Subject: Robot laser cutting cell for formed parts

Hello,

Our customers trim and pierce dished tank ends and pressed shells, mostly about 300 mm across, and do it by hand with plasma. We want to sell them a complete robotic 3D fibre laser cutting cell: a six-axis arm with its cutting head, controls and laser, and a work table whose height can be set. We expect to sell 120 a year as a middle-priced machine.

The arm must carry 12 kg at a flange to ISO 9409-1-40-4-M6, so that users can fit other tools, and its wrist must reach at least 1.5 m from the waist axis. The laser gives 1.5 kW through a fibre with a QBH plug, which must not bend tighter than 200 mm while it moves. Pressed parts vary, so the nozzle has to keep its gap where the surface lies up to 10 mm off its drawn place.

The table top should be at least 1.1 by 0.55 m, take 50 kg near its middle, and move 130 mm in height and 70 mm to and from the robot, by hand.

Cells get moved between laser booths. All but the table must go in one crane lift without unwiring the robot, and stand on 1.3 by 1.4 m of floor. The whole cell may weigh 700 kg. Booths have 400 V three-phase with neutral at 25 A, nitrogen at 12 bar, and no cooling water; they reach 35 °C and are dusty, so the arm should be IP54. The booth's door switch must put out the beam at once, and the robot must meet ISO 10218-1.

We build general machinery: sheet metal, welding, machining, printing and assembly in house, with regular suppliers for castings of all kinds, forgings, extrusions, mouldings, rubber, gears, springs, bent tube and coating.

Regards

## Design

**What the brief turns into**

Three load cases govern. The first is 12 kg at full stretch; I take its centre 100 mm ahead of the flange. The second is the crane lift with everything wired. The third is the fibre: 200 mm is a large radius beside an arm this size, so its path is as much a design task as the joints.

**Arm on top of the cabinet**

A robot on its own pedestal beside a control cabinet would need two lifts with the leads unplugged between them, or a heavy common skid. A gantry would have to span the work and still carry two tilting axes. I stand the arm on the cabinet, which holds the drives and laser, and hang the chiller on its back. The deck is at 885 mm, which puts the shoulder at 1,310 mm, well above the work.

The frame is welded from 60 x 60 x 4 mm tube under a 12 mm top plate, with two cross beams beneath the arm. Four M16 bolts on 276 x 256 mm hold the base. The shoulder's peak torque of 2,500 N m pulls each of two bolts with 2,500 / 0.256 / 2 = 4.9 kN, which is light for M16, as one of class 8.8 bears some 90 kN.

Cabinet, chiller and arm weigh about 470 kg. Four M20 eye bolts, each rated at 1,200 kg in straight pull and 860 kg at 45°, lift them. If only two legs pull, at 45°, each takes 470 / 2 / cos 45° = 332 kg. Each bolt has its 30 mm shank in 32 mm of thread, through the plate and a welded block.

**Links and reach**

The shoulder lies 160 mm ahead of the waist, the lower arm is 680 mm long, and the forearm runs 835 mm at an offset of 195 mm: 160 + 680 + 857 = 1,697 mm to the wrist centre.

At 120 sets a year, dies don't pay, and welded links would need jigs and still be machined at every seat. Sand castings give closed box sections with bosses where the reducers sit. The links beyond the shoulder are aluminium A356. The turret is grey iron and the base ductile iron, since their weight stays near the waist axis. The lower arm's beam is about 100 x 80 mm outside with 8 mm walls where it is slimmest. That is a section modulus of some 53 cm³, so even 2,500 N m gives under 50 MPa, against a fatigue strength of about 60 in temper T6, which the drawing has yet to call for.

**Torque, axis by axis**

The link masses are estimates.

- **Waist:** no weight to lift. About 100 kg m² at full stretch and 3.8 rad/s² need 380 N m; the 2 kW motor gives 6.4 x 125 x 0.8, just over 630 N m.
- **Shoulder:** 62 kg m of links and load make 610 N m. A 3 kW motor gives 9.55 x 121 x 0.8 = 920 N m.
- **Elbow:** about 225 N m against 370 N m from 1.2 kW.
- **Forearm roll:** 12 x 9.81 x 0.234 = 28 N m with the wrist bent square, against 52 N m.
- **Wrist pitch:** the same 28 N m and little more for the wrist itself, against 34 N m, which its reducer limits.
- **Flange roll:** 11 N m, which holds 12 kg up to 90 mm off the axis.

The first three axes use cycloidal reducers and the wrist strain wave units; all carry their own output bearings. The roll bearing sets a limit: it sees about 150 N m at rest and allows 258 N m. The controller therefore limits the flange to 7 m/s², as 150 x (1 + 7/9.81) = 257 N m. That leaves nothing for errors in the estimated masses, so the parts must be weighed and the limit lowered to suit before release.

**A slim wrist**

A pitch motor in line with its reducer would stick out more than 100 mm beyond the fork. I lay the 105 mm long motor across the forearm, 165 mm behind the axis, and drive the reducer by a toothed belt. Twelve M4 screws join the wrist to that reducer: 12 x 4.4 kN x 0.1 x 19 mm = 100 N m by friction, above the drive's 74 N m peak.

**Keeping the nozzle's gap**

The arm could follow the surface itself, but that shakes its whole mass for each small correction. A ball screw slide between flange and head moves less than 5 kg instead. It has 30 mm of stroke and 400 N from a 100 W motor. The nozzle senses the gap by capacitance.

The head takes the QBH plug, a 75 mm collimator and a 175 mm focusing lens. A knob shifts the focus 5 mm each way. Nitrogen at 12 bar bears on a 4.1 mm silica window over a 24 mm opening: 1.19 x 1.2 x 12² / 4.1² = 12 MPa, against a strength of around 50. The window sits in a drawer, since it is the part that gets dirty.

**Fibre, hoses and leads**

The arm's own leads pass three axes on the inside: the waist in a tube of 52 mm bore, the forearm's roll axis in a guard tube of 20 mm bore, and the wrist's pitch axis in a hollow trunnion. From waist to elbow they climb the outside of the lower arm. The fibre can't pass through the joints, as a 200 mm bend doesn't fit in any of them. It runs outside in a 42 mm sleeve with the head's water, gas and leads. The sleeve hangs in a loop beside the cabinet, goes up a chute and round a fender that both hold its axis to a radius of 200 mm, and swings in 210 mm arcs over elbow and wrist. Five split clamps hold it. But the fibre can lie up to 21 mm inside the sleeve's axis, and so bend to about 180 mm. Chute, fender, arcs and the climb past the shoulder, now about 205 mm, must all widen to 200 + 21 = 221 mm, which takes more room round the arm and means working out the axis limits anew. The chute's mouth must also stand √3 x 221 = 383 mm from the fender's centre where they pass closest, not 362 mm, or the sleeve has to turn at about 186 mm to get from one to the other.

**Heat and supply**

The laser draws 22 A at 230 V, about 5 kW, and gives 1.5 kW as light, so 3.5 kW must leave as heat. With the compressor's 1.1 kW and the pump's 0.37 kW the condenser sheds nearly 5 kW. That takes 0.28 m³/s of air at 35 °C, warmed by 15.5 K (0.28 x 1.15 x 1,005 x 15.5 = 5.0 kW). The laser has one phase to itself; drives, chiller and controls share the other two.

**The table**

Its column is four extruded posts under a 20 mm head plate, with four 20 mm guide rods in bronze bushes. A worm jack lifts 1 mm a turn and holds by itself. Moving parts and work weigh about 115 kg; at 20% efficiency that needs 0.9 N m, or 20 N at the 92 mm handwheel. A knob and fine screw shift the top on two rails.

**Processes for the rest**

Sheet is laser-cut and folded, which needs no tools of its own. Shafts are turned. Sleeve clamps and guides are printed in nylon. The four arm covers are injection-moulded, with every feature drawn one way to keep the tools simple.

**Assembly and service**

The cabinet is welded and coated, then takes the laser and chiller. Base and turret go on as one unit, bolted from inside the cabinet before the mounting plate closes off the space. Lower arm, elbow and forearm follow. The leads are plugged in and tried before the covers close, and the sleeve is laid once the head is on. Grease nipples serve the first four axes; the last two are greased for life.

**Check against the brief**

- Payload 12 kg: met on paper by every drive, with the load's centre 100 mm ahead of the flange; not shown for the roll bearing until its acceleration limit is set anew.
- Flange to ISO 9409-1-40-4-M6: met for holes, dowel, recess and rim. The flange is 60 mm wide where it fits round the 56 mm reducer output, and tools that locate on the standard's rim wouldn't go over that. Its front 7 mm are therefore turned down to the standard's 50 mm. The reducer's eight screws lie on that edge, so they are sunk 10 mm, which brings their heads level with the foot of the rim. Their sinks notch the rim by about 14° each and leave some 250° of it to locate a tool.
- Reach 1.5 m: met, 1.70 m.
- Dished ends of about 300 mm: the cutting path in the model turns the waist only from -5° to 13°; all its axes must be checked against the new limits.
- Gap over 10 mm of surface error: met, 15 mm each way from mid stroke.
- Table top: met, 1,260 x 640 mm. Height 150 mm and feed 80 mm: met. 50 kg: the jack bears 5 kN, against 1.1 kN with the moving parts; the plinth's 3 mm sheet, on which the column stands, is to be tested.
- Mass 700 kg: met, about 570 kg by estimate.
- One lift, wired: the eye bolts bear it on paper; folding the arm clear of the slings is to be tested. The pendant is lifted out and the table's work lead unplugged first.
- Floor 1.3 x 1.4 m: about 1.1 x 1.2 m with the sleeve's loop at mid position; the loop's swing is to be tested.
- Supply at 25 A: met on the laser's phase, with 22 A; the drives' peaks on the other two are to be tested.
- Nitrogen at 12 bar: the window is met on paper; the seals are to be tested.
- No cooling water: none is needed, as the chiller heats the air, but whether it can draw 3.5 + 0.37 = 3.9 kW from its water in air of 35 °C must be worked out from the compressor's data. 35 °C, IP54 and ISO 10218-1: to be tested.
- Beam off at the door switch: the safety relay opens the laser's interlock at once; to be tested.
- Middle price: not costed, which must be done before release.
- Fibre radius 200 mm: missed as drawn, at about 180 mm, and even with the wider bends missed over the axes' full range. Those bends hold it only within limits, which are still to be worked out and tested. The present ones are estimates for the bends as drawn: with the fibre fitted, the waist must stay between -25° and +88°, the shoulder between 25° back and 81° forward, the elbow below 127° up, and the two roll axes within the turns that the sleeve's loop allows. Programs must keep to the new limits, and the controller must refuse any move past them while the head is on, also when the arm is jogged by hand. Whether the range that is left will do for the parts is still to be asked of the buyer.

Two more weak spots: with the head upright, the wrist may pitch only to 110° up, or the head meets the forearm; the controller has to hold that limit too. The wrist's leads twist by up to 320° a metre, in cable rated for 360, and their life needs a test.

**Fibre: not ready for release**

The model that follows has none of the changes asked for above to the fibre's path and the axis limits. Both hold up its release: a fibre that breaks at 1.5 kW can burn through its sleeve.

design.py (build123d, millimetres) builds the pieces and their assembly, and ends with product, the parts list, where each made piece names the folder of its shop programs. Its other words: bodies: what moves as one, the first standing still; joins: how the copies of a body hold; joints: a tree, each at 0 in the pose drawn; stops: copies that meet at the end of a range; loops: pins that close a linkage; couples: gears, screws, belts and cables; cables: drawn only; order: each copy with the way it comes from, and how far; show: about six seconds of the product at work; stands: false if it is held, hung or bolted down; mounted: what a wall, door or bench holds; along: threaded on before the wire is fixed; slings: cloth or cord fast to two bodies; yearly: how many are made in a year; spec: the ratings, loads, sizes and flows of such a product; drives: what moves each axis; tools: tool points with their payload; unit: two parts of one bought reducer or screw. Part 1 of 8:

FILE: design.py
"""Six-axis 3D fibre laser cutting cell: arm, control cabinet with chiller, teach pendant and lift table."""

import functools
import math
from bisect import bisect
from itertools import accumulate
from typing import NamedTuple

from build123d import *


UP, DOWN = (Align.CENTER, Align.CENTER, Align.MIN), (Align.CENTER, Align.CENTER, Align.MAX)
CENTRE = ((0, 0),)
PITCH = {3: 0.5, 4: 0.7, 5: 0.8, 6: 1, 8: 1.25, 10: 1.5, 11: 0.75, 12: 1.75, 14: 1, 16: 2, 20: 1.5, 22: 1, 24: 1, 25: 1.5, 30: 1, 32: 1, 36: 1.5}  # M11, M14, and from M20 on, fine threads
CLEAR = {3: 3.4, 4: 4.5, 5: 5.5, 6: 6.6, 8: 9, 10: 11, 12: 13.5, 16: 17.5}
STOCK, DRAFT, LEAD_IN = 3, 1.5, 0.6  # machining stock and draft of the castings; chamfer at the mouth of a seat
EDGE_BREAK = 0.5  # ground on the rims of the thick plates that hands meet
GAP = 0.3  # between the turning and the standing parts of a bought unit
CLINCH = {4: (5.4, 7.9), 5: (6.4, 8.7)}  # self-clinching nuts in thin sheet: hole and body
BONDED, TIGHT = 0.02, 0.01  # a bearing's outer ring lies in retaining compound; its inner ring sits on k5
DOWEL_SLIP = 5.02  # a 5 mm dowel is pressed into one piece, and slides in the other
DOWEL_SLOT = 6  # the length of an oblong hole for such a dowel, which leaves it free along the line to its mate
KEY_SIZES, KEY_PLAY = {19: (6, 2.5), 22: (6, 2.5), 24: (8, 3)}, 0.3  # DIN 6885, by shaft: the key's width, and how far it stands out
ZERO_SLOT, ZERO_DEPTH = (8, 12, 3.2), 5  # at the zero of J1 to J4 a gauge key drops into a slot on each side of the seam
CORD, GROOVE_DEPTH, GROOVE_WIDTH = 2, 1.5, 2.7  # an O-ring on a spigot is squeezed by a quarter and fills 78% of its groove


def on_x(x, y=0, z=0, way=1):
    """A face square to X that looks the given way; its second axis is Z."""
    return Plane((x, y, z), x_dir=(0, way, 0), z_dir=(way, 0, 0))


def on_y(y, x=0, z=0, way=1):
    return Plane((x, y, z), x_dir=(-way, 0, 0), z_dir=(0, way, 0))


def on_z(z, x=0, y=0, way=1):
    return Plane((x, y, z), x_dir=(1, 0, 0), z_dir=(0, 0, way))


def polar(radius, angle):
    return radius * math.cos(math.radians(angle)), radius * math.sin(math.radians(angle))


def ring(pcd, count, start=0):
    return tuple(polar(pcd / 2, start + 360 * k / count) for k in range(count))


def corners(w, h, x=0, y=0):
    return tuple((x + i * w / 2, y + j * h / 2) for i, j in ((-1, -1), (1, -1), (1, 1), (-1, 1)))


def pair(w, x=0, y=0):
    return (x - w / 2, y), (x + w / 2, y)


class Cut(NamedTuple):
    """A machined feature. face: all over the plane is taken off, depth high; bore, seat (H7, with a lead-in), pocket, drill, ream, tap: depth under the plane."""
    kind: str
    plane: Plane
    size: object  # a diameter, or (width, height, corner radius)
    depth: float
    spots: tuple = CENTRE


class Servo(NamedTuple):
    """AC servo with brake and absolute encoder: flange face on z = 0, shaft toward +z."""
    flange: float
    lip: float
    stator: float
    brake: float
    encoder: float
    pilot: float
    pcd: float
    screw: int
    shaft: float
    reach: float
    tapped: bool = False
    through: bool = False  # a small motor with plain holes in its flange


class Reducer(NamedTuple):
    """Closed reducer with its own output bearing and seal: the flange seats on z = 0, the output face looks to +z."""
    od: float
    flange: float
    holes: tuple
    screw: int
    body: float
    depth: float
    face: float
    output: float
    out_holes: tuple
    out_screw: int
    core: float  # the input's diameter
    core_top: float
    bore: float = 0
    seals: tuple = ()  # where O-rings lie on its spigot
    greased: bool = False  # grease passes through it, from the output face to the room behind


# ---------------------------------------------------------------- the arm's axes and its pose
DECK = 885  # the cabinet's top, on which the arm stands
J2_FORWARD, J2_UP, ARM_LENGTH, J4_OFFSET, FOREARM_LENGTH = 160, 425, 680, 195, 835
LEAN, DIP = 7, 56
ARM = Pos(0, 0, DECK)
LOWER = ARM * Pos(0, -J2_FORWARD, J2_UP) * Rot(-LEAN, 0, 0)
UPPER = LOWER * Pos(0, 0, ARM_LENGTH) * Rot(LEAN + DIP, 0, 0)  # the forearm runs along its -y
WRIST = UPPER * Pos(0, -FOREARM_LENGTH, J4_OFFSET) * Rot(-DIP, 0, 0)

# ---------------------------------------------------------------- motors and reducers
J1_SERVO = Servo(130, 12, 115, 45, 40, 110, 145, 8, 22, 48)
J2_SERVO = Servo(145, 14, 125, 52, 49, 110, 165, 8, 24, 55)
J3_SERVO = Servo(100, 10, 90, 32, 26, 95, 115, 6, 19, 40)
BELT_SERVO = Servo(60, 7, 60, 25, 20, 50, 70, 4, 14, 25, True)  # J4 and J5
SMALL_SERVO = Servo(40, 6, 58, 24, 18, 30, 46, 3, 8, 22, True)  # J6
FOLLOWER_SERVO = SMALL_SERVO._replace(through=True)
J1_REDUCER = Reducer(250, 22, ring(233, 12, 15), 10, 199, 33, 40, 176, ring(132, 12, 15), 10, 100, 2, 64, seals=(-5,))  # hollow cycloidal 100C
J2_REDUCER = Reducer(189, 22, ring(175, 12, 15), 8, 160, 35, 39, 146, ring(112, 12, 15), 10, 36, 10, seals=(-5,), greased=True)  # cycloidal 100N
J3_REDUCER = Reducer(159, 18, ring(147, 12, 15), 6, 136, 30, 33, 118, ring(90, 12, 15), 8, 30, 8, seals=(-5,), greased=True)  # cycloidal 42N
J4_REDUCER = Reducer(115, 9, ring(102, 12, 15), 4, 90, 27.5, 21, 76, ring(57, 8, 22.5), 4, 35, 16, 29, seals=(-4.5, -19))  # hollow strain wave 25
J5_REDUCER = Reducer(90, 8, ring(81, 8, 22.5), 4, 70, 2, 24, 56, ring(38, 12, 15), 4, 14, 12)  # flat strain wave 20
J6_REDUCER = Reducer(76, 14, ring(68, 6, 30), 3, 48, 3, 24, 56, ring(50, 8, 22.5), 3, 16, 15)  # flat strain wave 17
PILOT_SEAL = 2.5  # the motors of J1 to J3 have a shaft seal, and an O-ring on the pilot
GREASE_WAYS, GREASE_WAY_D, GREASE_RING, GREASE_RECESS = ring(48, 3, 90), 8, (60, 2), (64, 1.6)  # through the reducers of J2 and J3, inside an O-ring on the output face
BELT_PITCH, BELT_WIDTH, PULLEY_WIDTH, MOTOR_TEETH, DRIVEN_TEETH = 3, 9, 12, 32, 48  # HTD 3M
J4_BELT, J5_BELT = 80, 150  # teeth


def belt_centres(teeth):
    b = BELT_PITCH * (teeth - (MOTOR_TEETH + DRIVEN_TEETH) / 2)
    return (b + math.sqrt(b * b - 8 * (BELT_PITCH * (DRIVEN_TEETH - MOTOR_TEETH) / (2 * math.pi)) ** 2)) / 4


def motor_holes(servo, turn=0):
    return ring(servo.pcd, 4, 45 + turn)


# ---------------------------------------------------------------- base and waist
BASE_W, BASE_FRONT, BASE_BACK, BASE_STEP, BASE_H, BASE_DRUM, BASE_WALL = 340, -185, 135, 70, 96, 270, 11
J1_SEAT, BASE_CEILING = 85, 62
BASE_BOLTS = corners(276, 256, 0, -25)  # M16
BASE_DOWELS, BASE_DOWEL, BASE_SLIP = pair(290, 0, 68), (12, 24), 12.05  # a round pin and a diamond pin, in holes that are reamed after welding
DIAMOND_SHANK = (14, 15)  # the step to its head lies on the top plate
TUBE_D, TUBE_BORE, TUBE_TOP = 60, 52, 214  # cable tube through the waist
SLEEVE_D, HARNESS_D = 42, 26  # the head's supply, and the arm's own leads
TUBE_COLLAR, TUBE_SEAL, DECK_HOLE = J1_REDUCER.bore - 0.2, 4, 90  # an O-ring on the tube's collar closes the gear room below; the leads' plugs pass the deck
WAIST_LEADS = ((9, 9, 11), (0, 18, 5), (9, -9, 11), (18.5, 0, 5), (-9.5, 0, HARNESS_D), (0, -18, 4))  # place in the tube, and diameter
LINER_D, LINER_BORE, LINER_LOW, CUP_D, CUP_BORE, CUP_LOW, CUP_TOP = 50, 46, 56, 60, 52, 216, 243  # the liner turns with the turret, and its cup grips the leads
LINER_FOOT, LINER_FOOT_AT, LINER_HOLES, FOOT_TOP = (28, 50, 6), (48, 31), ((4, -17), (-6, 17)), 222
CUP_EARS, CUP_SCREW = (18, 16, 14), (-CUP_D / 2 - 6, 235)
J1_FLANGE = J1_SEAT + J1_REDUCER.face
GEAR_Z = J1_FLANGE + J1_REDUCER.depth + 3
MODULE, PINION_TEETH, GEAR_TEETH, GEAR_WIDTH, GEAR_BORE, PINION_HUB, PINION_LENGTH = 2, 25, 85, 18, 72, 40, 42
GEAR_HOLES = ring(88, 6)
J1_MOTOR_ANGLE = 120
J1_MOTOR_AT = polar(MODULE * (PINION_TEETH + GEAR_TEETH) / 2, J1_MOTOR_ANGLE)
TURRET_EARTH = polar(76, J1_MOTOR_ANGLE - 90)  # beside the waist motor
TURRET_FOOT, TURRET_DECK, GEAR_ROOF, TURRET_SIDE, TURRET_FAR, TURRET_BACK = 100, 211, 186, 125, -145, 200
SEAL_D, SEAL_WIDTH = 75, 8  # shaft seal 60 x 75 x 8
J2_HUB, J2_SEAM, J2_SEAT, J2_MOTOR_FACE = 216, -37, -4, 78
J2_OUTPUT = J2_SEAT - J2_REDUCER.face
HUB_LUG, HUB_LUG_AT, HUB_LUG_SIDES, HUB_LUG_HOLE = (34, 50, 9), (6 - J2_FORWARD, J2_UP + J2_HUB / 2 - 5), (-24, 36), 12
STOP_REACH, STOP_X, STOP_Z, STOP_LUG = 226, -62, 166, 30
WAIST_PIN, WAIST_PIN_AT, WAIST_TRACK, WAIST_TRACK_Z, WAIST_LUG = (22, 16), (0, 149), 326, 80, (26, 40, 4)  # the pin meets the lug 4 degrees past each end of J1
J1_ZERO, J2_ZERO, J3_ZERO, J4_ZERO = (40, -132), -106, 90, 67  # where the zero slots lie, from each axis
J5_ZERO, ZERO_PIN = 51, 4  # J5 is pinned straight under the cable cover, and J6 is levelled by the flange's dowel
GREASE_IN, GREASE_OUT = on_x(-132, 0, 178, -1), on_x(135, 0, 164)  # the waist gears' room is filled at a nipple, and drains and vents at a plug
J2_DRAIN = on_y(J2_HUB / 2 - 3 - J2_FORWARD, 43, J2_UP)  # behind the shoulder
SIDE_PLATE, SIDE_PLATE_Y, SIDE_PLATE_Z, SIDE_PLATE_HOLES = (108, 92), 141, 156, corners(90, 62)
TAIL_W, TAIL_Z, TAIL_HOLES = 140, 152, corners(112, 60)
# rows: height, rear, front, far side, near side, fullness, widest line
TURRET_ROWS = [(90, -139, 139, -139, 139, 2, 0), (160, -139, 139, -139, 139, 2, 0), (210, -145, 145, -124, 138, 2.15, 0), (260, -160, 165, -84, 128, 2.6, 0),
               (308, -170, 192, -42, 108, (3.2, 4), 0), (350, -170, 222, -34, 82, (4, 5), 0), (385, -170, 236, -33, 72, 5, 0)]
RIM = ((104, TURRET_DECK + 6), (-190, 358))  # the bowl's rim falls to the rear
# the sleeve passes over the tail: up a chute to an eye on a mast, round a fender that guards the waist motor, to a cradle on the turret
GUIDE_R, GUIDE_Z, GUIDE_WALL, GUIDE_LOW, FENDER, CRADLE_ANGLE = 200, 270, 4, 216, (102, 201), 207  # chute and fender hold the sleeve's axis to 200, but the fibre in it can bend to about 180: they must widen to 221
GUIDE_HOLES = tuple(polar(79, angle) for angle in (105, 135, 196))
MAST_R, MAST_ANGLE, MAST_W, MAST_T, MAST_FOOT, MAST_HOLES = 480, 140, 50, 8, 66, ((0, 30), (0, 54))
EYE_Z, EYE_BORE, EYE_MOUTH, EYE_LENGTH, EYE_LUG, EYE_HOLES = 290, 52, 80, 60, (44, 72, 10), pair(26, 0, -60)
CHUTE_R, CHUTE_ARC, CHUTE_WRAP = GUIDE_R + (EYE_BORE - SLEEVE_D) / 2, 90, 200  # the sleeve lies on the chute's floor
LOOP_R = GUIDE_R + 10  # the sleeve's arcs over the elbow and in the wrist's loop must widen to 221 too; it meets the head along the plug's axis
# the arcs from the clamp on, and those from the next tie back: how far each one's plane turns about the sleeve, and its angle
ELBOW_BOW = ((30, 15),), ((-170, 40), (-95, 115))
WRIST_LOOP = ((35, 60), (135, 65), (135, 80), (25, 130)), ((15, 135),)

# ---------------------------------------------------------------- lower arm: z along it, the origin on J2
ARM_PARTING, ARM_WALL = -88, 8
J2_BOSS, J2_BOSS_FAR, J2_RECESS, J2_WEB = 210, -104, 144, -61
J3_BOSS, J3_BOSS_FAR, J3_RECESS, J3_WEB, J3_SEAM = 176, -136, 118, -94, -72
J3_SEAT = -45
J3_OUTPUT = J3_SEAT - J3_REDUCER.face
J2_CAP, J3_CAP, J2_CAP_HOLES, J3_CAP_HOLES = 178, 150, ring(163, 4, 45), ring(136, 4, 45)
ARM_ROWS = [(s, rear, front, far, near, 3.4, ARM_PARTING) for s, rear, front, far, near in (
    (25, -94, 94, -101, -44), (110, -84, 70, -103, -42), (190, -78, 44, -104, -24), (300, -74, 30, -108, -22),
    (420, -78, 22, -122, -42), (520, -74, 32, -136, -68), (600, -70, 56, -134, -76), (665, -78, 78, -133, -77))]
ARM_PAD_Z, ARM_PAD_Y, ARM_PAD_X, ARM_PAD = 320, -26, -124, (46, 112)
ARM_LUG, ARM_LUG_AT, ARM_LUG_X = (26, 30, 8), (10, 568), -46
SHOULDER_PAD, SHOULDER_PAD_AT, SHOULDER_PAD_X = (36, 32, 5), (10, 126), -33
OUTPUT_RING_T = 4

# ---------------------------------------------------------------- elbow and forearm: -y along the forearm, the origin on J3
J3_BARREL, J3_MOTOR_FACE, J3_COVER_SEAM, J3_COVER_END, J3_ROOM = 180, 10, 104, 170, 150
J3_COVER_HOLES = ring(165, 4, 45)
ELBOW_BACK, J4_SEAT, J4_SEAM, ELBOW_TOP, ELBOW_SIDE = 45, 205, 230, 270, 68
ELBOW_ROWS = [(ELBOW_BACK - STOCK, 50, 272, -70, 70, 4.5, 0), (120, 42, 273, -71, 71, 4.5, 0), (165, 72, 270, -70, 70, 3.6, 0), (200, 116, 263, -67, 67, 2.4, 0),
              (J4_SEAM + STOCK, 129, 261, -66, 66, 2, 0)]
ELBOW_ROOM = [(58, 80, 259, -58, 58, 4.5, 0), (88, 56, 260, -58, 58, 4.5, 0), (120, 55, 260, -58, 58, 4.5, 0), (158, 80, 260, -56, 56, 3.8, 0), (182, 128, 254, -50, 50, 2.6, 0)]
J4_MOTOR_Z = J4_OFFSET - belt_centres(J4_BELT)
REAR_Z, REAR_PLATE, REAR_PLATE_T, REAR_WINDOW = 183, (120, 160, 36), 8, (80, 142, 12)
REAR_HOLES, REAR_DOWELS, CAP_HOLES = corners(102, 84), pair(102), corners(82, 120)
REAR_CAP, REAR_CAP_H = (138, 178, 42), 67
J4_SHAFT, J4_SHAFT_BORE, J4_SHAFT_END, J4_INPUT_D, J4_INPUT_HOLES = 30, 24, 18, 46, ring(39, 6)
J4_INPUT = J4_SEAT - J4_REDUCER.depth - 6
GUARD_D, GUARD_WALL, GUARD_END, GUARD_GRIP = 22, 1, J4_SHAFT_END - 2, 560  # a tube that turns with the forearm keeps the wrist's leads off the fast roll shaft
WRIST_LEADS = ((3.5, -2.8, 6.5), (3, 4, 5), (-3.5, -2.8, 6.5), (-3, 4, 5))  # in that tube: power with brake, and encoder, of J5 and of J6
J4_GREASE_Y, J4_GREASE_Z = 193, 170  # grease passes across J4, from a nipple on the far side, which is, to a plug
ELBOW_PLUG, ELBOW_NIPPLE = (on_x(way * 61, -J4_GREASE_Y, J4_GREASE_Z, way) for way in (1, -1))
J3_DRAIN = on_y(J3_BARREL / 2 - 1, -9)  # behind the barrel
J4_BELT_Y, J4_BEARING = 26, (30, 42, 7)  # 6806
J4_OUTPUT = J4_SEAT + J4_REDUCER.face
J4_FLANGE, J4_FLANGE_T, FOREARM_HOLES, FOREARM_LIP = 112, 12, ring(98, 4, 45), 14
USER_Y, USER_Z, USER_PLATE, USER_HOLES = 108, 180, (98, 96), corners(86, 84)
USER_SOCKET, USER_AIR = (8, -26), ((0, 8), (0, 30))
HARNESS_PORT, HARNESS_PORT_D = on_x(-ELBOW_SIDE, -USER_Y, USER_Z - 20, -1), HARNESS_D + 8
HOSE_PLATE_Y, HOSE_HOLES, HOSE_PLATE_T, HOSE_RISE = 116, corners(76, 80), 8, 10
FOREARM_SIDE, FOREARM_TOP, FORK_THROAT, FORK_GAP, FORK_R = 62, 245, 718, 82, 60
# rows: along, the two sides, under, over, fullness, parting
FOREARM_ROWS = [(a, -half, half, under, over, n, J4_OFFSET) for a, half, under, over, n in (
    (J4_SEAM + 2 - STOCK, 64, 131, 259, 2), (265, 63, 132, 258, 2), (330, 55, 139, 249, 2), (400, 46, 148, 240, 2), (480, 42, 152, 237, 2.1), (535, 48, 149, 240, 2.6),
    (598, 67, 143, 247, 8), (700, 68, 141, 249, 10), (780, 68, 137, 253, 10), (FOREARM_LENGTH + FORK_R, 68, J4_OFFSET - FORK_R, J4_OFFSET + FORK_R, 12))]
FOREARM_ROOM = [(a, -half, half, J4_OFFSET - high, J4_OFFSET + high, n, J4_OFFSET) for a, half, high, n in (
    (190, 28, 28, 2), (305, 28, 28, 2), (350, 39, 39, 1.6), (400, 38, 37, 1.7), (480, 34, 34, 2.1), (535, 39, 37, 2.5), (600, 45, 41, 4), (FORK_THROAT - 9, 45, 41, 5))]
HATCH_Y, HATCH, HATCH_HOLES = 654, (62, 78), corners(50, 64)
J5_MOTOR_Y, J5_MOTOR_FACE, J5_PLATE, J5_PLATE_T, J5_PLATE_HOLES = FOREARM_LENGTH - belt_centres(J5_BELT), 53, (108, 68, 8), 5, corners(92, 26)
J5_SEAT, J5_BELT_X = 52, 72
J5_BACK = J5_SEAT + J5_REDUCER.flange
J5_OUTPUT = J5_BACK - J5_REDUCER.face
J5_BEARING, J5_BEARING_X, TRUNNION_HOLES = (70, 90, 10), -47, ring(58, 4, 45)  # 6814
BELT_COVER_H, BELT_COVER_FALL, CABLE_COVER_H, COVER_WALL = 46, 3, 22, 3
BIGHT_R, BIGHT_START, BIGHT_LEVELS = 20, (724, 18), (-76, -69)  # J6's two leads cross in slack bights under the cable cover, which take up the turns of J5
COVER_OUTLINE = ((592, 23), (619, 42), (770, 50), (858, 49), (887, 28))  # half of it: along, from the axis; the whole rim lies on the milled face
COVER_HOLES = ((603, -18), (603, 18), (740, -38), (740, 38), (870, -35), (870, 35))

# ---------------------------------------------------------------- wrist: the origin where J4, J5 and J6 meet
WRIST_D, WRIST_HALF, NOSE_D, NOSE_END, NOSE_BORE, WRIST_BORE, WRIST_FLOOR = 104, 38, 76, 85, 58, 48, 30
J6_PLATE_T, J6_SET_Z = 11, 5
J6_SEAT = NOSE_END + J6_PLATE_T
J6_OUTPUT = J6_SEAT + J6_REDUCER.face
FLANGE_D, FLANGE_T, FLANGE_RECESS, FLANGE_HOLES, FLANGE_DOWEL = 60, 14, 25, ring(40, 4, 45), ((0, 20),)  # holes, dowel and recess of ISO 9409-1-40-4-M6
FLANGE_RIM, FLANGE_SEAT = (50, 7), 4  # the standard's rim, and its length; the reducer's screws bear so low that their heads end at its foot
FLANGE_FACE = J6_OUTPUT + FLANGE_T
ADAPTER_LENGTH, ADAPTER_FLOOR, ADAPTER_RIM, ADAPTER_RIM_T, ADAPTER_HOLES = 85, 12, 84, 10, ring(72, 4, 45)
ADAPTER_PILOT, ADAPTER_DOWEL = 58, ((0, -36),)  # a pilot, and a dowel in an oblong hole, locate the stage
FLANGE_SLIP = 6.02  # the 6 mm dowel is pressed into the flange, and slides in the adapter
SET_SCREW_FLAT = 1

# ---------------------------------------------------------------- height slide and cutting head: the origin on the beam, level with J6
STAGE_BACK = FLANGE_FACE + ADAPTER_LENGTH
STAGE_W, STAGE_T, STAGE_LOW, STAGE_HIGH, STAGE_TOP, CARRIAGE_T, CARRIAGE_Z, STAGE_LEAD, STROKE = 70, 40, -98, 38, 64, 8, -30, 4, 15
SADDLE, CARRIAGE_HOLES, SADDLE_HOLES, SADDLE_Z = (76, 130, 20), corners(62, 40), corners(36, 96), -32
SADDLE_DOWELS, STAGE_SEAT = ((0, -25), (0, 25)), 10  # two dowels pass from a round and an oblong hole in the carriage through the saddle into the head
HEAD_W, HEAD_D, HEAD_LOW, HEAD_HIGH, BEAM_BORE = 50, 68, -104, 121, 25
STAGE = WRIST * on_y(-STAGE_BACK, way=-1).location  # its z looks at the head, its y up
HEAD = WRIST * Pos(0, -STAGE_BACK - STAGE_T - CARRIAGE_T - SADDLE[2] - HEAD_D / 2, 0)
LENS_D, LENS_T, COLLIMATOR_Z, FOCUS_Z, NOZZLE_TIP = 30, 6, 103, -53, -223  # f = 75 and f = 175: the focus lies 1 under the nozzle's tip
CELL_D, CELL_RIM, CELL_BORE, BARREL_THREAD = 33.2, 3, 34.5, 36  # two screws shift the collimator's cell against two plungers, and the focus by 1.5 each way
DRAWER_Z, DRAWER_SLOT, DRAWER_DEPTH, DRAWER_HOLES, DIAL_Z = -89, (46, 13, 6.5), 55, pair(30, 0, 11), -37
DRAWER_BAR, DRAWER_FRONT_T, DRAWER_BAR_HOLES = (34, 12.5), 3, pair(20)  # the gas presses the bar up against the slot's roof
DRAWER_FRONT, GASKET_T = (HEAD_W, 26, 3, 0, 3), 1  # the bar meets the slot's end when the gasket is pressed to 0.8
# an eccentric pin of the focus knob runs in a groove of the lens's slide, and moves the focus by its throw each way
THROW, FOCUS_PIN, SLIDE_BORE, SLIDE_LOW, SLIDE_HIGH, SLIDE_ROOF, SLIDE_GROOVE = 5, 4, 34, -62, -24, -17, 28
DIAL_D, DIAL_SHAFT, DIAL_SEAL, DIAL_KEEPER, DIAL_MARKS = 38, 20, -3.5, -10.5, 15.5  # its O-ring shuts the lens's room, and holds the setting by friction
WINDOW, WINDOW_SEAL, SQUEEZE = (27.9, 4.1), (23, 1.5), 0.8  # the O-ring is pressed to 0.8 of its cord
WINDOW_BORE, WINDOW_RING, FACE_SEAL = 22, (30, 3.2), (28, 3.2)
SEAL_LIP, SEAL_LIFT, SEAL_GRIP = 0.7, 0.45, 0.2  # free, the face seal is so much higher and wider than its seat
BARREL_D, BARREL_LENGTH, BARREL_WAIST, HOLDER_END, HOLDER_THREAD, HOLDER_SPIGOT = 44, 57, (24, 44), -194, 36, 8.5
FIBRE_SEAT, COVER_GLASS_Z = HEAD_HIGH + BARREL_LENGTH, 5  # a second window in the barrel keeps dust off the collimator
CERAMIC_SEAL, CONTACT_R, CONTACT_D, CONTACT_LENGTH, CONTACT_SINK = (12, 1), 9, 2.5, 23, 1  # a sprung contact in the holder presses on a ring in the ceramic
SCREEN_SCREW = (-17, -26)  # under the head: the screen of the sensor's lead
FIBRE_WATER = (13, 46)  # the tips of the plug's two water nipples
WATER_X, WATER_LEVELS, GAS_Z = 20.5, (62, -60), -122  # a water way near each lens, and the cutting gas under the window
HEAD_FITTINGS = tuple((y, z) for z in WATER_LEVELS for y in (-14, 14))
AMPLIFIER, AMPLIFIER_AT, AMPLIFIER_HOLES = (30, 44, 22), (-18, -12), ((0, -17), (0, 17))

# ---------------------------------------------------------------- cabinet and chiller
CAB_W, CAB_D, CAB_LOW, TOP_T, TOP_R, PANEL_T, FLOOR_T = 770, 660, 90, 12, 3, 2, 3
TUBE, TUBE_WALL, DOOR_DEPTH, DOOR_TOP = 60, 4, 16, 853  # frame tube
FRAME_TOP, FRAME_FRONT, FRAME_BACK, FRAME_SIDE = DECK - TOP_T, DOOR_DEPTH - CAB_D / 2, CAB_D / 2 - PANEL_T, CAB_W / 2 - PANEL_T
POST_X, POST_FRONT, POST_BACK, FRAME_Y = FRAME_SIDE - TUBE / 2, FRAME_FRONT + TUBE / 2, FRAME_BACK - TUBE / 2, (FRAME_FRONT + FRAME_BACK) / 2
LONG_RAIL, SHORT_RAIL, BEAM_X = 2 * POST_X - TUBE, POST_BACK - POST_FRONT - TUBE, 80
RAIL_HEIGHTS, FLOOR_Z = (CAB_LOW + TUBE / 2, FRAME_TOP - TUBE / 2), CAB_LOW + TUBE
PAD, PAD_T, PAD_OFFSET, PAD_HOLES, GUSSET, GUSSET_T = 170, 10, 50, ((52, 52), (52, -52), (-52, 52)), (62, 70), 8
DECK_SCREWS = ((191, 125), (-284, -78))
EYE_THREAD, EYE_PITCH, EYE_SHANK, EYE_COLLAR, EYE_RING, EYE_HEIGHT = 20, 2.5, 30, 40, (72, 40), 71
# each screws into the top plate and a block: three blocks lie in the posts' heads, and the fourth on the plate beside the mast
EYE_BLOCK, EYE_BLOCK_T, EYE_INSET, MAST_EYE_X = 51, 20, 5, -270
EYE_BLOCKS = [*(Pos(x, y, FRAME_TOP - EYE_BLOCK_T) * Rot(0, 0, turn) for x, y, turn in ((-POST_X, POST_FRONT, 0), (POST_X, POST_BACK, 180), (POST_X, POST_FRONT, 90))),
              Pos(MAST_EYE_X, POST_BACK, DECK) * Rot(0, 0, 180)]
EYES = tuple(tuple((block * Pos(EYE_INSET, EYE_INSET)).position)[:2] for block in EYE_BLOCKS)
SMALL_FILTER, SMALL_FILTER_AT, LARGE_FILTER, LARGE_FILTER_AT = 165, (-128, 621), 225, (141, 364)
GLAND_PLATE, GLAND_PLATE_AT, GLAND_PLATE_HOLES, SOCKET_AT = (164, 156), (-139, 351), corners(148, 140), (-8, -27)
*GLANDS, MAINS_GLAND = sorted(corners(56, 49, -143, 218))  # gas, air, air, and the larger one
SLEEVE_PORT, SLEEVE_SLOT, SLEEVE_SLANT = (-170, 710), (60, 120, 30), 58  # in the far side
SLEEVE_ANCHOR, ISOLATOR_AT, BOOTH_SOCKET_AT, WORK_SOCKET_AT = (SLEEVE_PORT[0], 600), (70, 730), (-40, 730), (-60, 330)  # on the far side
LATCH_AT, LATCH_SIZE, HOOK_AT, HOOK_W, HOOK_H, HOOK_T, HOOK_HOLES = (252, 470), (36, 160), (-8, 665), 60, 70, 3, pair(34, 0, 40)
HINGE_D, HINGE_HALF, HINGE_HEIGHTS = 12, 40, (210, 730)
HINGE_AT = (-CAB_W / 2 - HINGE_D / 2, FRAME_FRONT)
STRAP, STRAP_X, RACK_Z, RACK, RACK_T, RACK_HOLES = (40, 6), 270, 565, (590, 470), 4, corners(540, 420)  # mounting plate
RACK_EARTH, FLOOR_EARTH, CHILLER_EARTH, DOOR_EARTH, EARTH_LUG_T = (-75, -208), (285, 60), (-50, 60), (-290, 300), 1.5
VALVE_AT, VALVE_HOLES = (285, -30), ((-12, -35), (12, 35))  # the cutting gas's valve
RACK_Y = POST_BACK - TUBE / 2
LASER, LASER_Y, LASER_HOLES = (440, 480, 133), 0, corners(464, 400)  # 19-inch case
# units on the mounting plate: width, height, depth, places
RACK_UNITS = {"Large servo drive": (80, 180, 180, ((-205, 115), (-115, 115), (-25, 115))), "Small servo drive": (48, 160, 150, ((52, 115), (108, 115), (164, 115), (220, 115))),
              "Motion controller": (60, 150, 125, ((-215, -110),)), "Height controller": (40, 130, 105, ((-155, -110),)), "Mains filter": (56, 150, 70, ((246, -110),))}
# top-hat rails 35 x 7.5 of EN 60715, and the units that clip onto them
HAT, HAT_LENGTH, HAT_X, HAT_LEVELS = (35, 7.5, 27, 1), 250, 82, (-58, -178)
HAT_HOLES = sum((pair(HAT_LENGTH - 50, HAT_X, z) for z in HAT_LEVELS), ())
RAIL_UNITS = {"Power supply": (60, 125, 122, -10, 0), "Safety relay": (45, 100, 121, 48, 0), "Chiller controller": (72, 90, 70, 111, 0), "Contactor": (46, 80, 97, 178, 0),
              "Fuse block": (105, 82, 68, 14, 1), "Main breaker": (72, 82, 76, 108, 1), "Mains inlet": (50, 50, 52, 176, 1)}
UNITS = {**RACK_UNITS, **{name: (*size, ((x, HAT_LEVELS[rail]),)) for name, (*size, x, rail) in RAIL_UNITS.items()}}
EARTH_BAR, EARTH_BAR_AT, EARTH_BAR_HOLES, EARTH_WAYS = (144, 12, 12), (-180, -219), pair(130), tuple(14 * k - 49 for k in range(8))
BOARD, BOARD_T, BOARD_AT, BOARD_HOLES, STANDOFF = (70, 150), 1.6, (-88, -110), corners(60, 140) + pair(60), 8  # brake board
BOARD_EDGE, BOARD_SUPPLY, BOARD_CHANNELS = 28, -58, (58, 43, 28, 13, -13, -28, -43)  # its connectors: J1 to J6 and the follower
# the arm's leads hang in a loop, and plug into a shelf under the top plate
SHELF, SHELF_AT, SHELF_Z, SHELF_FLANGE, SHELF_HOLES, PLUG_LENGTH = (120, 220), (225, -76), 720, 34, ((19, -94), (19, 94)), 62
POWER_SOCKETS, SIGNAL_SOCKETS = (tuple((x, 80 - 40 * k) for k in range(4)) for x in (-32, 18))  # J1, J2, J3, J4 to J6; J1, J2, J3 to J6, the user socket
AIR_UNIONS = ((-32, -80), (18, -80))
# from the chiller into the cabinet the hoses pass a grommet, and the leads an entry frame that grips each of them
WATER_PORT, WATER_PORT_D, WATER_HOSES = (-150, 235), 60, ((-12, -10, 12), (12, -10, 12), (-10, 12, 6), (10, 12, 6))
ENTRY_AT, ENTRY, ENTRY_T, ENTRY_WINDOW, ENTRY_HOLES = (192, 312), (100, 50, 6), 15, (68, 32, 4), pair(82)
ENTRY_LEADS = {name: (12 * (k % 5 - 2), 7 - 14 * (k // 5), d) for k, (name, d) in enumerate((("probe", 4), ("level", 3), ("stop", 4), ("pressure", 3), ("compressor", 8),
                                                                                         ("laser flow", 3), ("head flow", 3), ("pump", 7), ("earth", 4), ("frost", 3)))}
CHILLER_D, CHILLER_TOP, LID_TOP, LID_FLAT, LID_REAR = 350, 800, 893, 80, 20
CHILLER_Y, CHILLER_Z = (CAB_D + CHILLER_D) / 2, (CAB_LOW + CHILLER_TOP) / 2
CHILLER_HANGERS, RIVET_NUT_D, RIVET_NUT_HEAD, RIVET_NUT_DEPTH = (200, 740), 11, 16, 15.4
# The fans draw air through both sides and the back's lower slots (0.118 m2) and then the coil, and blow it out through a shroud and the back's upper slots (0.109 m2):
# 0.28 m3/s at 2.6 m/s carry off 5 kW with a rise of 15 K
COIL, COIL_Z, COIL_HOLES, FAN_D, FANS = (600, 310, 82), 610, corners(580, 280), 270, pair(300)
COIL_CLEAR = 5.8  # ISO 273 coarse for M5, as the coil's screws stand far apart
SHROUD, SHROUD_FLANGE, SHROUD_HOLES = (660, 330, 70), 26, tuple((x, z) for x in (-344, 344) for z in (-130, 0, 130))
BACK_VENT, BACK_VENT_PITCH, BACK_VENT_FIELDS = (96, 8), (106, 13), ((130, 14), (460, 24))  # lowest row and rows
SIDE_HOLES = tuple((y, z) for y in (-160, 160) for z in (-330, 0, 330))
VENT, VENT_PITCH, VENT_COLUMNS, VENT_Y, VENT_FIELDS = (18, 6, 3), (26, 12), 7, -32, ((576, 11), (154, 28))  # lowest row and rows
HANDLE, HANDLE_AT, LID_HOLES = (100, 38), (45, 746), pair(600)
MESH, MESH_T, MESH_AT = (228, 410), 6, (VENT_Y, 330 - CHILLER_Z)  # the dust mesh behind the lower vents
MESH_HOLES = (*((u, v) for u in (-108, 108) for v in (-195, -17, 161)), (-15, 193), (108, 193))
STOP_BUTTON_X, KEY_SWITCH_X, BLANK_X, BUTTON_Y = 300, 228, 156, 372
FLOOR_FLANGE, FLOOR_SCREWS_Y, FLOOR_SCREWS_Z = (280, 24), (-100, 124), 113
COMPRESSOR_AT, COMPRESSOR_FEET, COMPRESSOR_H = (110, 70), corners(130, 110), 290
MOUNT_D, MOUNT_H, MOUNT_NECK, MOUNT_TOP, MOUNT_BORE = 32, 22, 18, 30, 8  # four rubber mounts of 30 N/mm: 16 Hz, which passes an eighth of the shaking at 48 Hz
# the cooling parts on the chiller's floor: place, and the holes in their feet
COOLING = {"Water tank": ((-235, 0), corners(200, 250)),
           "Water pump": ((-30, -90), corners(90, 80)), "Evaporator": ((120, -105), pair(100)),
           **{name: (place, ((0, -22), (0, 22))) for name, place in (("Filter drier", (220, -135)), ("Expansion valve", (200, -55)), ("Laser flow switch", (-106, 5)), ("Head flow switch", (-72, 5)),
                                                                    ("Pressure switch", (330, -20)), ("Frost switch", (330, -100)))}}

# ---------------------------------------------------------------- teach pendant
# it stands in a holder that reaches out over the top plate's front corner, beyond the sweep of the turret's tail
DOCK_AT, DOCK_T, DOCK_PLAY, DOCK_FRONT, DOCK_LIP = Pos(333, -435) * Rot(0, 0, 27), 3, 0.5, 5.5, 9
DOCK_SIDES, DOCK_EARS, DOCK_EAR_H, DOCK_TONGUE, DOCK_HOLES = (54, 75), (63, 95), 125, (120, 205), pair(70, 0, 185)
PENDANT, STAND_W, STAND_BACK = ARM * DOCK_AT * Pos(0, 0, DOCK_T), 200, 78
PENDANT_FACE = Plane((0, 0, 2), x_dir=(1, 0, 0), z_dir=(0, -math.cos(math.radians(15)), math.sin(math.radians(15))))
PENDANT_OUTLINE = ((-132, 0, 22), (128, 0, 22), (128, 226, 30), (52, 226, 24), (14, 182, 50), (-132, 182, 22))
SCREEN, SCREEN_AT, PENDANT_STOP, PENDANT_KEY = (166, 122), (-10, 92), (94, 193), (50, 186)
PENDANT_KEYS = [(x, 38 + 18 * k) for x in (-112, 98) for k in range(7)] + [(98, 164)] + [(-82 + 19.5 * k, 17) for k in range(6)]
PENDANT_LAMPS, PENDANT_RIBS = [(-80 + 17 * k, 168) for k in range(6)], [(0, 30 + 14 * k) for k in range(6)]

# ---------------------------------------------------------------- lift table: the origin on the floor under its middle
TABLE = Pos(55, -1150, 0)
PLINTH_W, PLINTH_D, PLINTH_LOW, PLINTH_KNEE, PLINTH_TOP, PLINTH_FLAT, PLINTH_T = 540, 640, 75, 123, 158, 480, 3
BAR, BAR_X, TABLE_FEET, CASTORS = (80, 12), 227, (207, 278), (228, 139)  # the bars, and the feet and castors of the far side
COLUMN_W, COLUMN_D, COLUMN_TOP, CORNER, CORNER_R, CORNER_WALL, PORT_INSET = 330, 280, 606, 50, 25, 4, 7
RAIL_H, RAIL_T, RAIL_SCREW_INSET = 36, 30, 30
PORTS = corners(COLUMN_W - 2 * (CORNER - PORT_INSET), COLUMN_D - 2 * (CORNER - PORT_INSET))
WIDE_RAIL, NARROW_RAIL = COLUMN_W - 2 * CORNER, COLUMN_D - 2 * CORNER
RAIL_SCREWS = corners(WIDE_RAIL - 2 * RAIL_SCREW_INSET, COLUMN_D - RAIL_T) + corners(COLUMN_W - RAIL_T, NARROW_RAIL - 2 * RAIL_SCREW_INSET)
COLUMN_Z, SKIN_H, SKIN_T, SKIN_LAP, SKIN_SCREW = (PLINTH_TOP + COLUMN_TOP) / 2, 380, 2, 17, 8
HEAD_PLATE_T, LIFT_Z, LIFT_T, LIFT_DOWN, LIFT_UP = 20, 755, 16, 60, 90
GUIDES, GUIDE_D, BUSH_D, BUSH_LENGTH, BUSH_FLANGE = corners(170, 120), 20, 28, 50, 3
JACK_HOLES, JACK_HEAD_HOLES, WORM_X, WORM_Z, WORM_END, JACK_LEAD = corners(76, 64), ring(46, 4, 45), 20, 535, 62, 1  # Tr 18 x 4, 4 to 1
COLLAR_D, COLLAR_T, COLLAR_HOLES, WHEEL_D = 104, 12, ring(86, 3, 30), 92
GUIDE_END = COLUMN_TOP - BUSH_FLANGE - LIFT_UP
SLIDE_Z, FEED_RAIL_X, FEED_H, RUNNER, RUNNER_LENGTH, FEED = LIFT_Z + LIFT_T, 122, 28, 40, 380, 40
FEED_BLOCKS, FEED_BLOCK_HOLES, FEED_RAIL_HOLES = corners(2 * FEED_RAIL_X, 150), corners(26, 26), tuple((0, 60 * k) for k in range(-3, 4))
FEED_Z, FEED_BEARING_Y, FEED_BEARING, FEED_NUT_Y, FEED_LEAD, KNOB_Y, KNOB_D, KNOB_LENGTH = 808, -118, (50, 20, 52), -55, 3, -275, 42, 68
TABLE_TOP, TABLE_TOP_T, TABLE_TOP_R = (1260, 640), 8, 80
RAIL_SEAT = 1  # each rail lies in a channel that is milled after welding
TOP_Z = SLIDE_Z + FEED_H + RUNNER - RAIL_SEAT
DOME_D, DOME_H, DOME_T, DOME_Y = 335, 105, 2, 22

# ================================================================ shapes that many pieces share
def section(x, y0, y1, z0, z1, n, mid, slope):
    """The outline across X at x: y0 to y1 wide at height mid, z0 to z1 high. n: 2 an ellipse, 6 nearly square. Both halves lean in from mid by the draft."""
    y, half, edges = (y0 + y1) / 2, (y1 - y0) / 2, []
    for high, power in zip((z1 - mid, z0 - mid), n):
        lean = min(slope * abs(high), 0.6 * half)
        turns = [k * math.pi / 400 for k in range(401)]
        rise = [abs(math.sin(t)) ** (2 / power) if 0 < k < 400 else 0 for k, t in enumerate(turns)]
        fine = [Vector(x, y + (half - lean * r) * math.copysign(abs(math.cos(t)) ** (2 / power), math.cos(t)), mid + high * r) for t, r in zip(turns, rise)]
        run = [0, *accumulate((b - a).length for a, b in zip(fine, fine[1:]))]
        spots = [(bisect(run, s := run[-1] * k / 12) - 1, s) for k in range(1, 12)]
        points = [fine[0], *(fine[i] + (fine[i + 1] - fine[i]) * ((s - run[i]) / (run[i + 1] - run[i])) for i, s in spots), fine[-1]]
        ways = [Vector(0, -lean, way * high).normalized() * (run[-1] / 12) for way in (1, -1)]
        edges.append(Edge.make_spline(points, ways, parameters=list(range(13)), scale=False))
    return Wire(edges)


def rounded(row, depth, how):
    """Rows that close an end over depth: a barrel about "y", or "flat" with an edge of that radius."""
    x, y0, y1, z0, z1, n, mid = row
    out = []
    for f in (0.12, 0.2, 0.3, 0.4, 0.5, 0.6, 0.7, 0.8, 0.87, 0.93, 0.97, 0.99, 1):
        fz, edge = (f, 0) if how == "y" else (1, abs(depth) * (1 - f))
        out.append((x + depth * (1 - math.sqrt(1 - f * f)), y0 + edge, y1 - edge, mid + (z0 - mid) * fz + edge, mid + (z1 - mid) * fz - edge, n, mid))
    return out


def even(rows):
    """Rows at even steps, on curves that pass through the given ones and never overshoot them."""
    flat = [(*r[:5], *(r[5] if isinstance(r[5], tuple) else (r[5], r[5])), r[6]) for r in rows]
    steps = [math.hypot(b[0] - a[0], max(abs(v - u) for u, v in zip(a[1:5], b[1:5]))) for a, b in zip(flat, flat[1:])]
    rates = [[(v - u) / h for u, v in zip(a, b)] for a, b, h in zip(flat, flat[1:], steps)]
    slopes = [rates[0], *([2 * p * q / (p + q) if p * q > 0 else 0 for p, q in zip(a, b)] for a, b in zip(rates, rates[1:])), rates[-1]]
    out, count = [], min(max(round(sum(steps) / 15), 14), 44)
    for i in range(count):
        s, k = i * sum(steps) / (count - 1), 0
        while k < len(steps) - 1 and s > steps[k]:
            s, k = s - steps[k], k + 1
        t, h = s / steps[k], steps[k]
        r = [(1 + 2 * t) * (1 - t) ** 2 * a + t * (1 - t) ** 2 * h * p + t * t * (3 - 2 * t) * b + t * t * (t - 1) * h * q for a, b, p, q in zip(flat[k], flat[k + 1], slopes[k], slopes[k + 1])]
        out.append((*r[:5], (r[5], r[6]), r[7]))
    return out


def lofted(rows, at, wall=0, start=None, end=None, draft=DRAFT):
    """A smooth solid along the X of `at`, through rows (x, y0, y1, z0, z1, n, mid); with wall, the room inside it. start, end: (depth, how) rounds that end."""
    rows = [(r[0], r[1] + wall, r[2] - wall, r[3] + wall, r[4] - wall, *r[5:]) for r in rows]
    if start:
        rows = rounded((rows[0][0] + wall, *rows[0][1:]), start[0] - wall, start[1]) + rows[1:]
    if end:
        rows = rows[:-1] + rounded((rows[-1][0] - wall, *rows[-1][1:]), wall - end[0], end[1])[::-1]
    rows = even(rows)
    near = [(rows[max(k - 1, 0)], rows[min(k + 1, len(rows) - 1)]) for k in range(len(rows))]
    steep = [min(math.hypot(1, max(abs(b[1] - a[1]), abs(b[2] - a[2])) / (b[0] - a[0])), 4) for a, b in near]
    return Solid.make_loft([at * section(*r, math.tan(math.radians(draft)) * s) for r, s in zip(rows, steep)])


UPWARD = Plane((0, 0, 0), x_dir=(0, 0, 1), z_dir=(1, 0, 0))  # lofts that rise along z and part across x
FORWARD = Plane((0, 0, 0), x_dir=(0, -1, 0), z_dir=(-1, 0, 0))  # lofts that run along -y and part across x
LEVEL = Plane((0, 0, 0), x_dir=(0, -1, 0), z_dir=(0, 0, 1))  # lofts that run along -y and part across z


def outline(points):
    """A face from corners (x, y) or (x, y, radius)."""
    with BuildSketch() as sketch:
        Polygon(*[p[:2] for p in points], align=None)
        for p in points:
            if len(p) > 2 and p[2]:
                fillet(sketch.vertices().sort_by_distance((p[0], p[1], 0))[0], p[2])
    face = sketch.sketch.face()
    return face if face.normal_at().Z > 0 else -face


def oblong(w, h, r=0, x=0, y=0):
    return outline([(*p, r) for p in corners(w, h, x, y)])


def turned(profile, plane=Plane.XY):
    """Corners (diameter, z) or (diameter, z, radius) turned about the plane's normal."""
    return plane.location * Solid.revolve(Plane.XZ * outline([(p[0] / 2, *p[1:]) for p in profile]), 360, Axis.Z)


def barrel(plane, d, low, high, r_low=4, r_high=4):
    """A cast boss along the pull, widest on the plane, which is the parting."""
    taper = 2 * math.tan(math.radians(DRAFT))
    return turned([(0, low), (d + taper * low, low, r_low), (d, 0), (d - taper * high, high, r_high), (0, high)], plane)


def drawn(face, plane, low, high, draft=DRAFT):
    """A cast prism along the pull, widest on the plane, which is the parting."""
    with BuildPart() as prism:
        for amount in (low, high):
            if amount:
                extrude(plane * face, amount=abs(amount), dir=plane.z_dir * math.copysign(1, amount), taper=draft)
    return prism.part


def roof(plane, pull):
    """All beyond the plane, and a little more away from the parting: it gives the stock on an end face its draft."""
    across = Plane(plane.origin, x_dir=plane.z_dir, z_dir=pull)
    return drawn(oblong(100, 700, 0, 50), across, -160, 160, -1.1)


def machine(cuts):
    """Takes the machined features off the piece that is being built."""
    for kind, plane, size, depth, spots in cuts:
        low, high = (0, depth) if kind == "face" else (-depth, 0)
        if kind == "tap":
            core, floor = size - PITCH[size], low - 3 * PITCH[size]
            tool = turned([(0, floor), (core, floor), (core, low), (size, low), (size, 0), (0, 0)])
        elif kind == "seat":
            tool = turned([(0, low), (size, low), (size, -LEAD_IN), (size + 2 * LEAD_IN, 0), (0, 0)])
        elif isinstance(size, tuple):
            tool = Solid.extrude(Pos(0, 0, low) * oblong(*size), (0, 0, depth))
        else:
            tool = Solid.make_cylinder(size / 2, depth, Plane.XY.offset(low))
        add([plane.location * Pos(*spot) * tool for spot in spots], mode=Mode.SUBTRACT)


def zero_slot(plane, upright=True):
    return Cut("pocket", plane, ZERO_SLOT if upright else (ZERO_SLOT[1], ZERO_SLOT[0], ZERO_SLOT[2]), ZERO_DEPTH)


def groove(d, z):
    """The corners of an O-ring's groove in a spigot, rising along z."""
    return [(d, z - GROOVE_WIDTH / 2), (d - 2 * GROOVE_DEPTH, z - GROOVE_WIDTH / 2), (d - 2 * GROOVE_DEPTH, z + GROOVE_WIDTH / 2), (d, z + GROOVE_WIDTH / 2)]


def grease_inlet(output, web):
    """The recess for the O-ring on a reducer's output face, and a nipple's thread in the middle of the web that is screwed to it."""
    return Cut("bore", output, *GREASE_RECESS), Cut("tap", web, 6, 8), Cut("drill", web, 5, (output.origin - web.origin).length)


def casting(skin, cores, cuts):
    with BuildPart() as cast:
        add(skin)
        for core in cores:
            add(core, mode=Mode.SUBTRACT)
        machine(cuts)
    return cast.part


def half(profile):
    """The half section of a turned piece, from corners (diameter, z)."""
    return Plane.XZ * outline([(p[0] / 2, *p[1:]) for p in profile])


def holes(size, spots=CENTRE):
    """Cuts round holes of a diameter, or windows (width, height, radius), out of the sketch that is being drawn."""
    with Locations(*spots):
        if isinstance(size, tuple):
            RectangleRounded(size[0], size[1], min(size[2], min(size[:2]) / 2 - 0.001), mode=Mode.SUBTRACT)
        else:
            Circle(size / 2, mode=Mode.SUBTRACT)


def shifted(spots, x, y):
    return tuple((x + u, y + v) for u, v in spots)


def fold(folds, t):
    """Adds flanges to the sheet that is being built. Each: the ends of its edge, with the sheet on their left, and legs (angle, flat length); the inside radius is 1.5 t."""
    for start, end, legs in folds:
        edge = Vector(*end) - Vector(*start)
        at = Plane(Vector(*start), x_dir=(edge.Y, -edge.X, 0), z_dir=-edge)
        for angle, length in legs:
            pivot = at.from_local_coords((0, 2.5 * t if angle > 0 else -1.5 * t))
            strip = Face(Wire.make_polygon([at.from_local_coords(p) for p in ((0, 0, 0), (0, t, 0), (0, t, -edge.length), (0, 0, -edge.length))]))
            axis = Axis(pivot, at.z_dir * math.copysign(1, angle))
            add(Solid.revolve(strip, abs(angle), axis))
            way = at.x_dir.rotate(Axis((0, 0, 0), axis.direction), abs(angle))
            add(Solid.extrude(strip.rotate(axis, abs(angle)), way * length))
            at = Plane(Vector(Vertex(at.origin).rotate(axis, abs(angle))) + way * length, x_dir=way, z_dir=at.z_dir)


def setback(t, angle=90):
    """How much of an outside size a bend takes."""
    return 2.5 * t * math.tan(math.radians(angle / 2))


def xyz(vector):
    return [round(v, 5) for v in vector]


def tapped(size, plane, depth, spots=CENTRE, male=False, pitch=None):
    """The threads of a bought piece, for product."""
    return [{"male": male, "d": size, "pitch": pitch or PITCH[size], "from": xyz(plane.from_local_coords((*s, 0))), "to": xyz(plane.from_local_coords((*s, -depth)))} for s in spots]


# ================================================================ the arm's castings
BASE_Y, BASE_D = (BASE_FRONT + BASE_BACK) / 2, BASE_BACK - BASE_FRONT
BASE_CUTS = [
    Cut("face", on_z(0, 0, BASE_Y, -1), (BASE_W + 10, BASE_D + 10, 0), STOCK),
    Cut("tap", on_z(0, way=-1), 16, 30, tuple((x, -y) for x, y in BASE_BOLTS)),
    *(Cut("ream", on_z(0, *spot, -1), d, 16) for spot, d in zip(BASE_DOWELS, (BASE_DOWEL[0], DIAMOND_SHANK[0]))),
    Cut("bore", on_z(BASE_CEILING - STOCK - 1, way=-1), 160, STOCK + 1),
    Cut("bore", on_z(BASE_H + 1), J1_REDUCER.od + 2, BASE_H + 1 - J1_SEAT - 3),
    Cut("seat", on_z(J1_SEAT + 3), J1_REDUCER.output, 3),
    Cut("seat", on_z(J1_SEAT), TUBE_D, J1_SEAT - BASE_CEILING + 1),
    Cut("drill", on_z(J1_SEAT), CLEAR[J1_REDUCER.out_screw], J1_SEAT - BASE_CEILING + 1, J1_REDUCER.out_holes),
    zero_slot(on_z(BASE_H - 1, *J1_ZERO))]


@functools.cache
def base_skin():
    """Plinth, drum, stop lug, and a raised rear block with a track for the waist's stop pin."""
    floor, rear = on_z(-STOCK), 90
    with BuildPart() as base:
        add(drawn(oblong(BASE_W, BASE_D, 14, 0, BASE_Y), floor, 0, BASE_STEP + STOCK))
        fillet(base.faces().sort_by(Axis.Z)[-1].edges(), 6)
        add(drawn(oblong(BASE_W + 4, 2 * rear - 20, 8, 0, BASE_BACK - rear + 12), floor, 0, BASE_H + STOCK))
        add(turned([(0, WAIST_TRACK_Z), (WAIST_TRACK, WAIST_TRACK_Z, 2), (WAIST_TRACK + 1, BASE_H + 1), (0, BASE_H + 1)]), mode=Mode.SUBTRACT)
        add(drawn(oblong(*WAIST_LUG, 0, -WAIST_PIN_AT[1]), on_z(BASE_STEP - 4), 0, BASE_H - BASE_STEP + 2))
        add(turned([(0, 0), (BASE_DRUM + 6, 0), (BASE_DRUM, BASE_H + STOCK - 1, 5), (0, BASE_H + STOCK - 1)], floor))
        add(turned([(0, J1_SEAT + 2 * STOCK), (J1_REDUCER.od - 6, J1_SEAT + 2 * STOCK), (J1_REDUCER.od - 4, BASE_H + 1), (0, BASE_H + 1)]), mode=Mode.SUBTRACT)
        for x in (-BASE_W / 2 - 2, BASE_W / 2 + 2):  # upright seam of the rear block
            add(turned([(0, 0), (8, 0), (18, BASE_H + 5), (0, BASE_H + 5)], on_z(-STOCK, x, 70)), mode=Mode.SUBTRACT)
    return base.part


@functools.cache
def base_cores():
    with BuildPart() as core:
        with BuildSketch(on_z(-35)) as room:
            add(oblong(BASE_W - 2 * BASE_WALL - 4, BASE_D - 2 * BASE_WALL - 4, 10, 0, BASE_Y))
            with Locations(*[(x + math.copysign(14, x), y + math.copysign(14, y)) for x, y in BASE_BOLTS]):
                RectangleRounded(62, 62, 18, mode=Mode.SUBTRACT)
            with Locations(*[(x + math.copysign(12, x), y + 12) for x, y in BASE_DOWELS]):
                RectangleRounded(48, 56, 12, mode=Mode.SUBTRACT)
        extrude(amount=35 + BASE_CEILING - STOCK)
        add(turned([(0, 0), (TUBE_D - 6, 0), (TUBE_D - 6, BASE_H), (TUBE_D - 10, BASE_H + 25), (0, BASE_H + 25)]))
    return [core.part]


def make_base():
    return casting(base_skin(), base_cores(), BASE_CUTS)


J2_AXIS = dict(y=-J2_FORWARD, z=J2_UP)
J1_MOTOR_SEAT, LINER_SEAT = on_z(TURRET_DECK, *J1_MOTOR_AT), on_z(TURRET_DECK, *LINER_FOOT_AT)
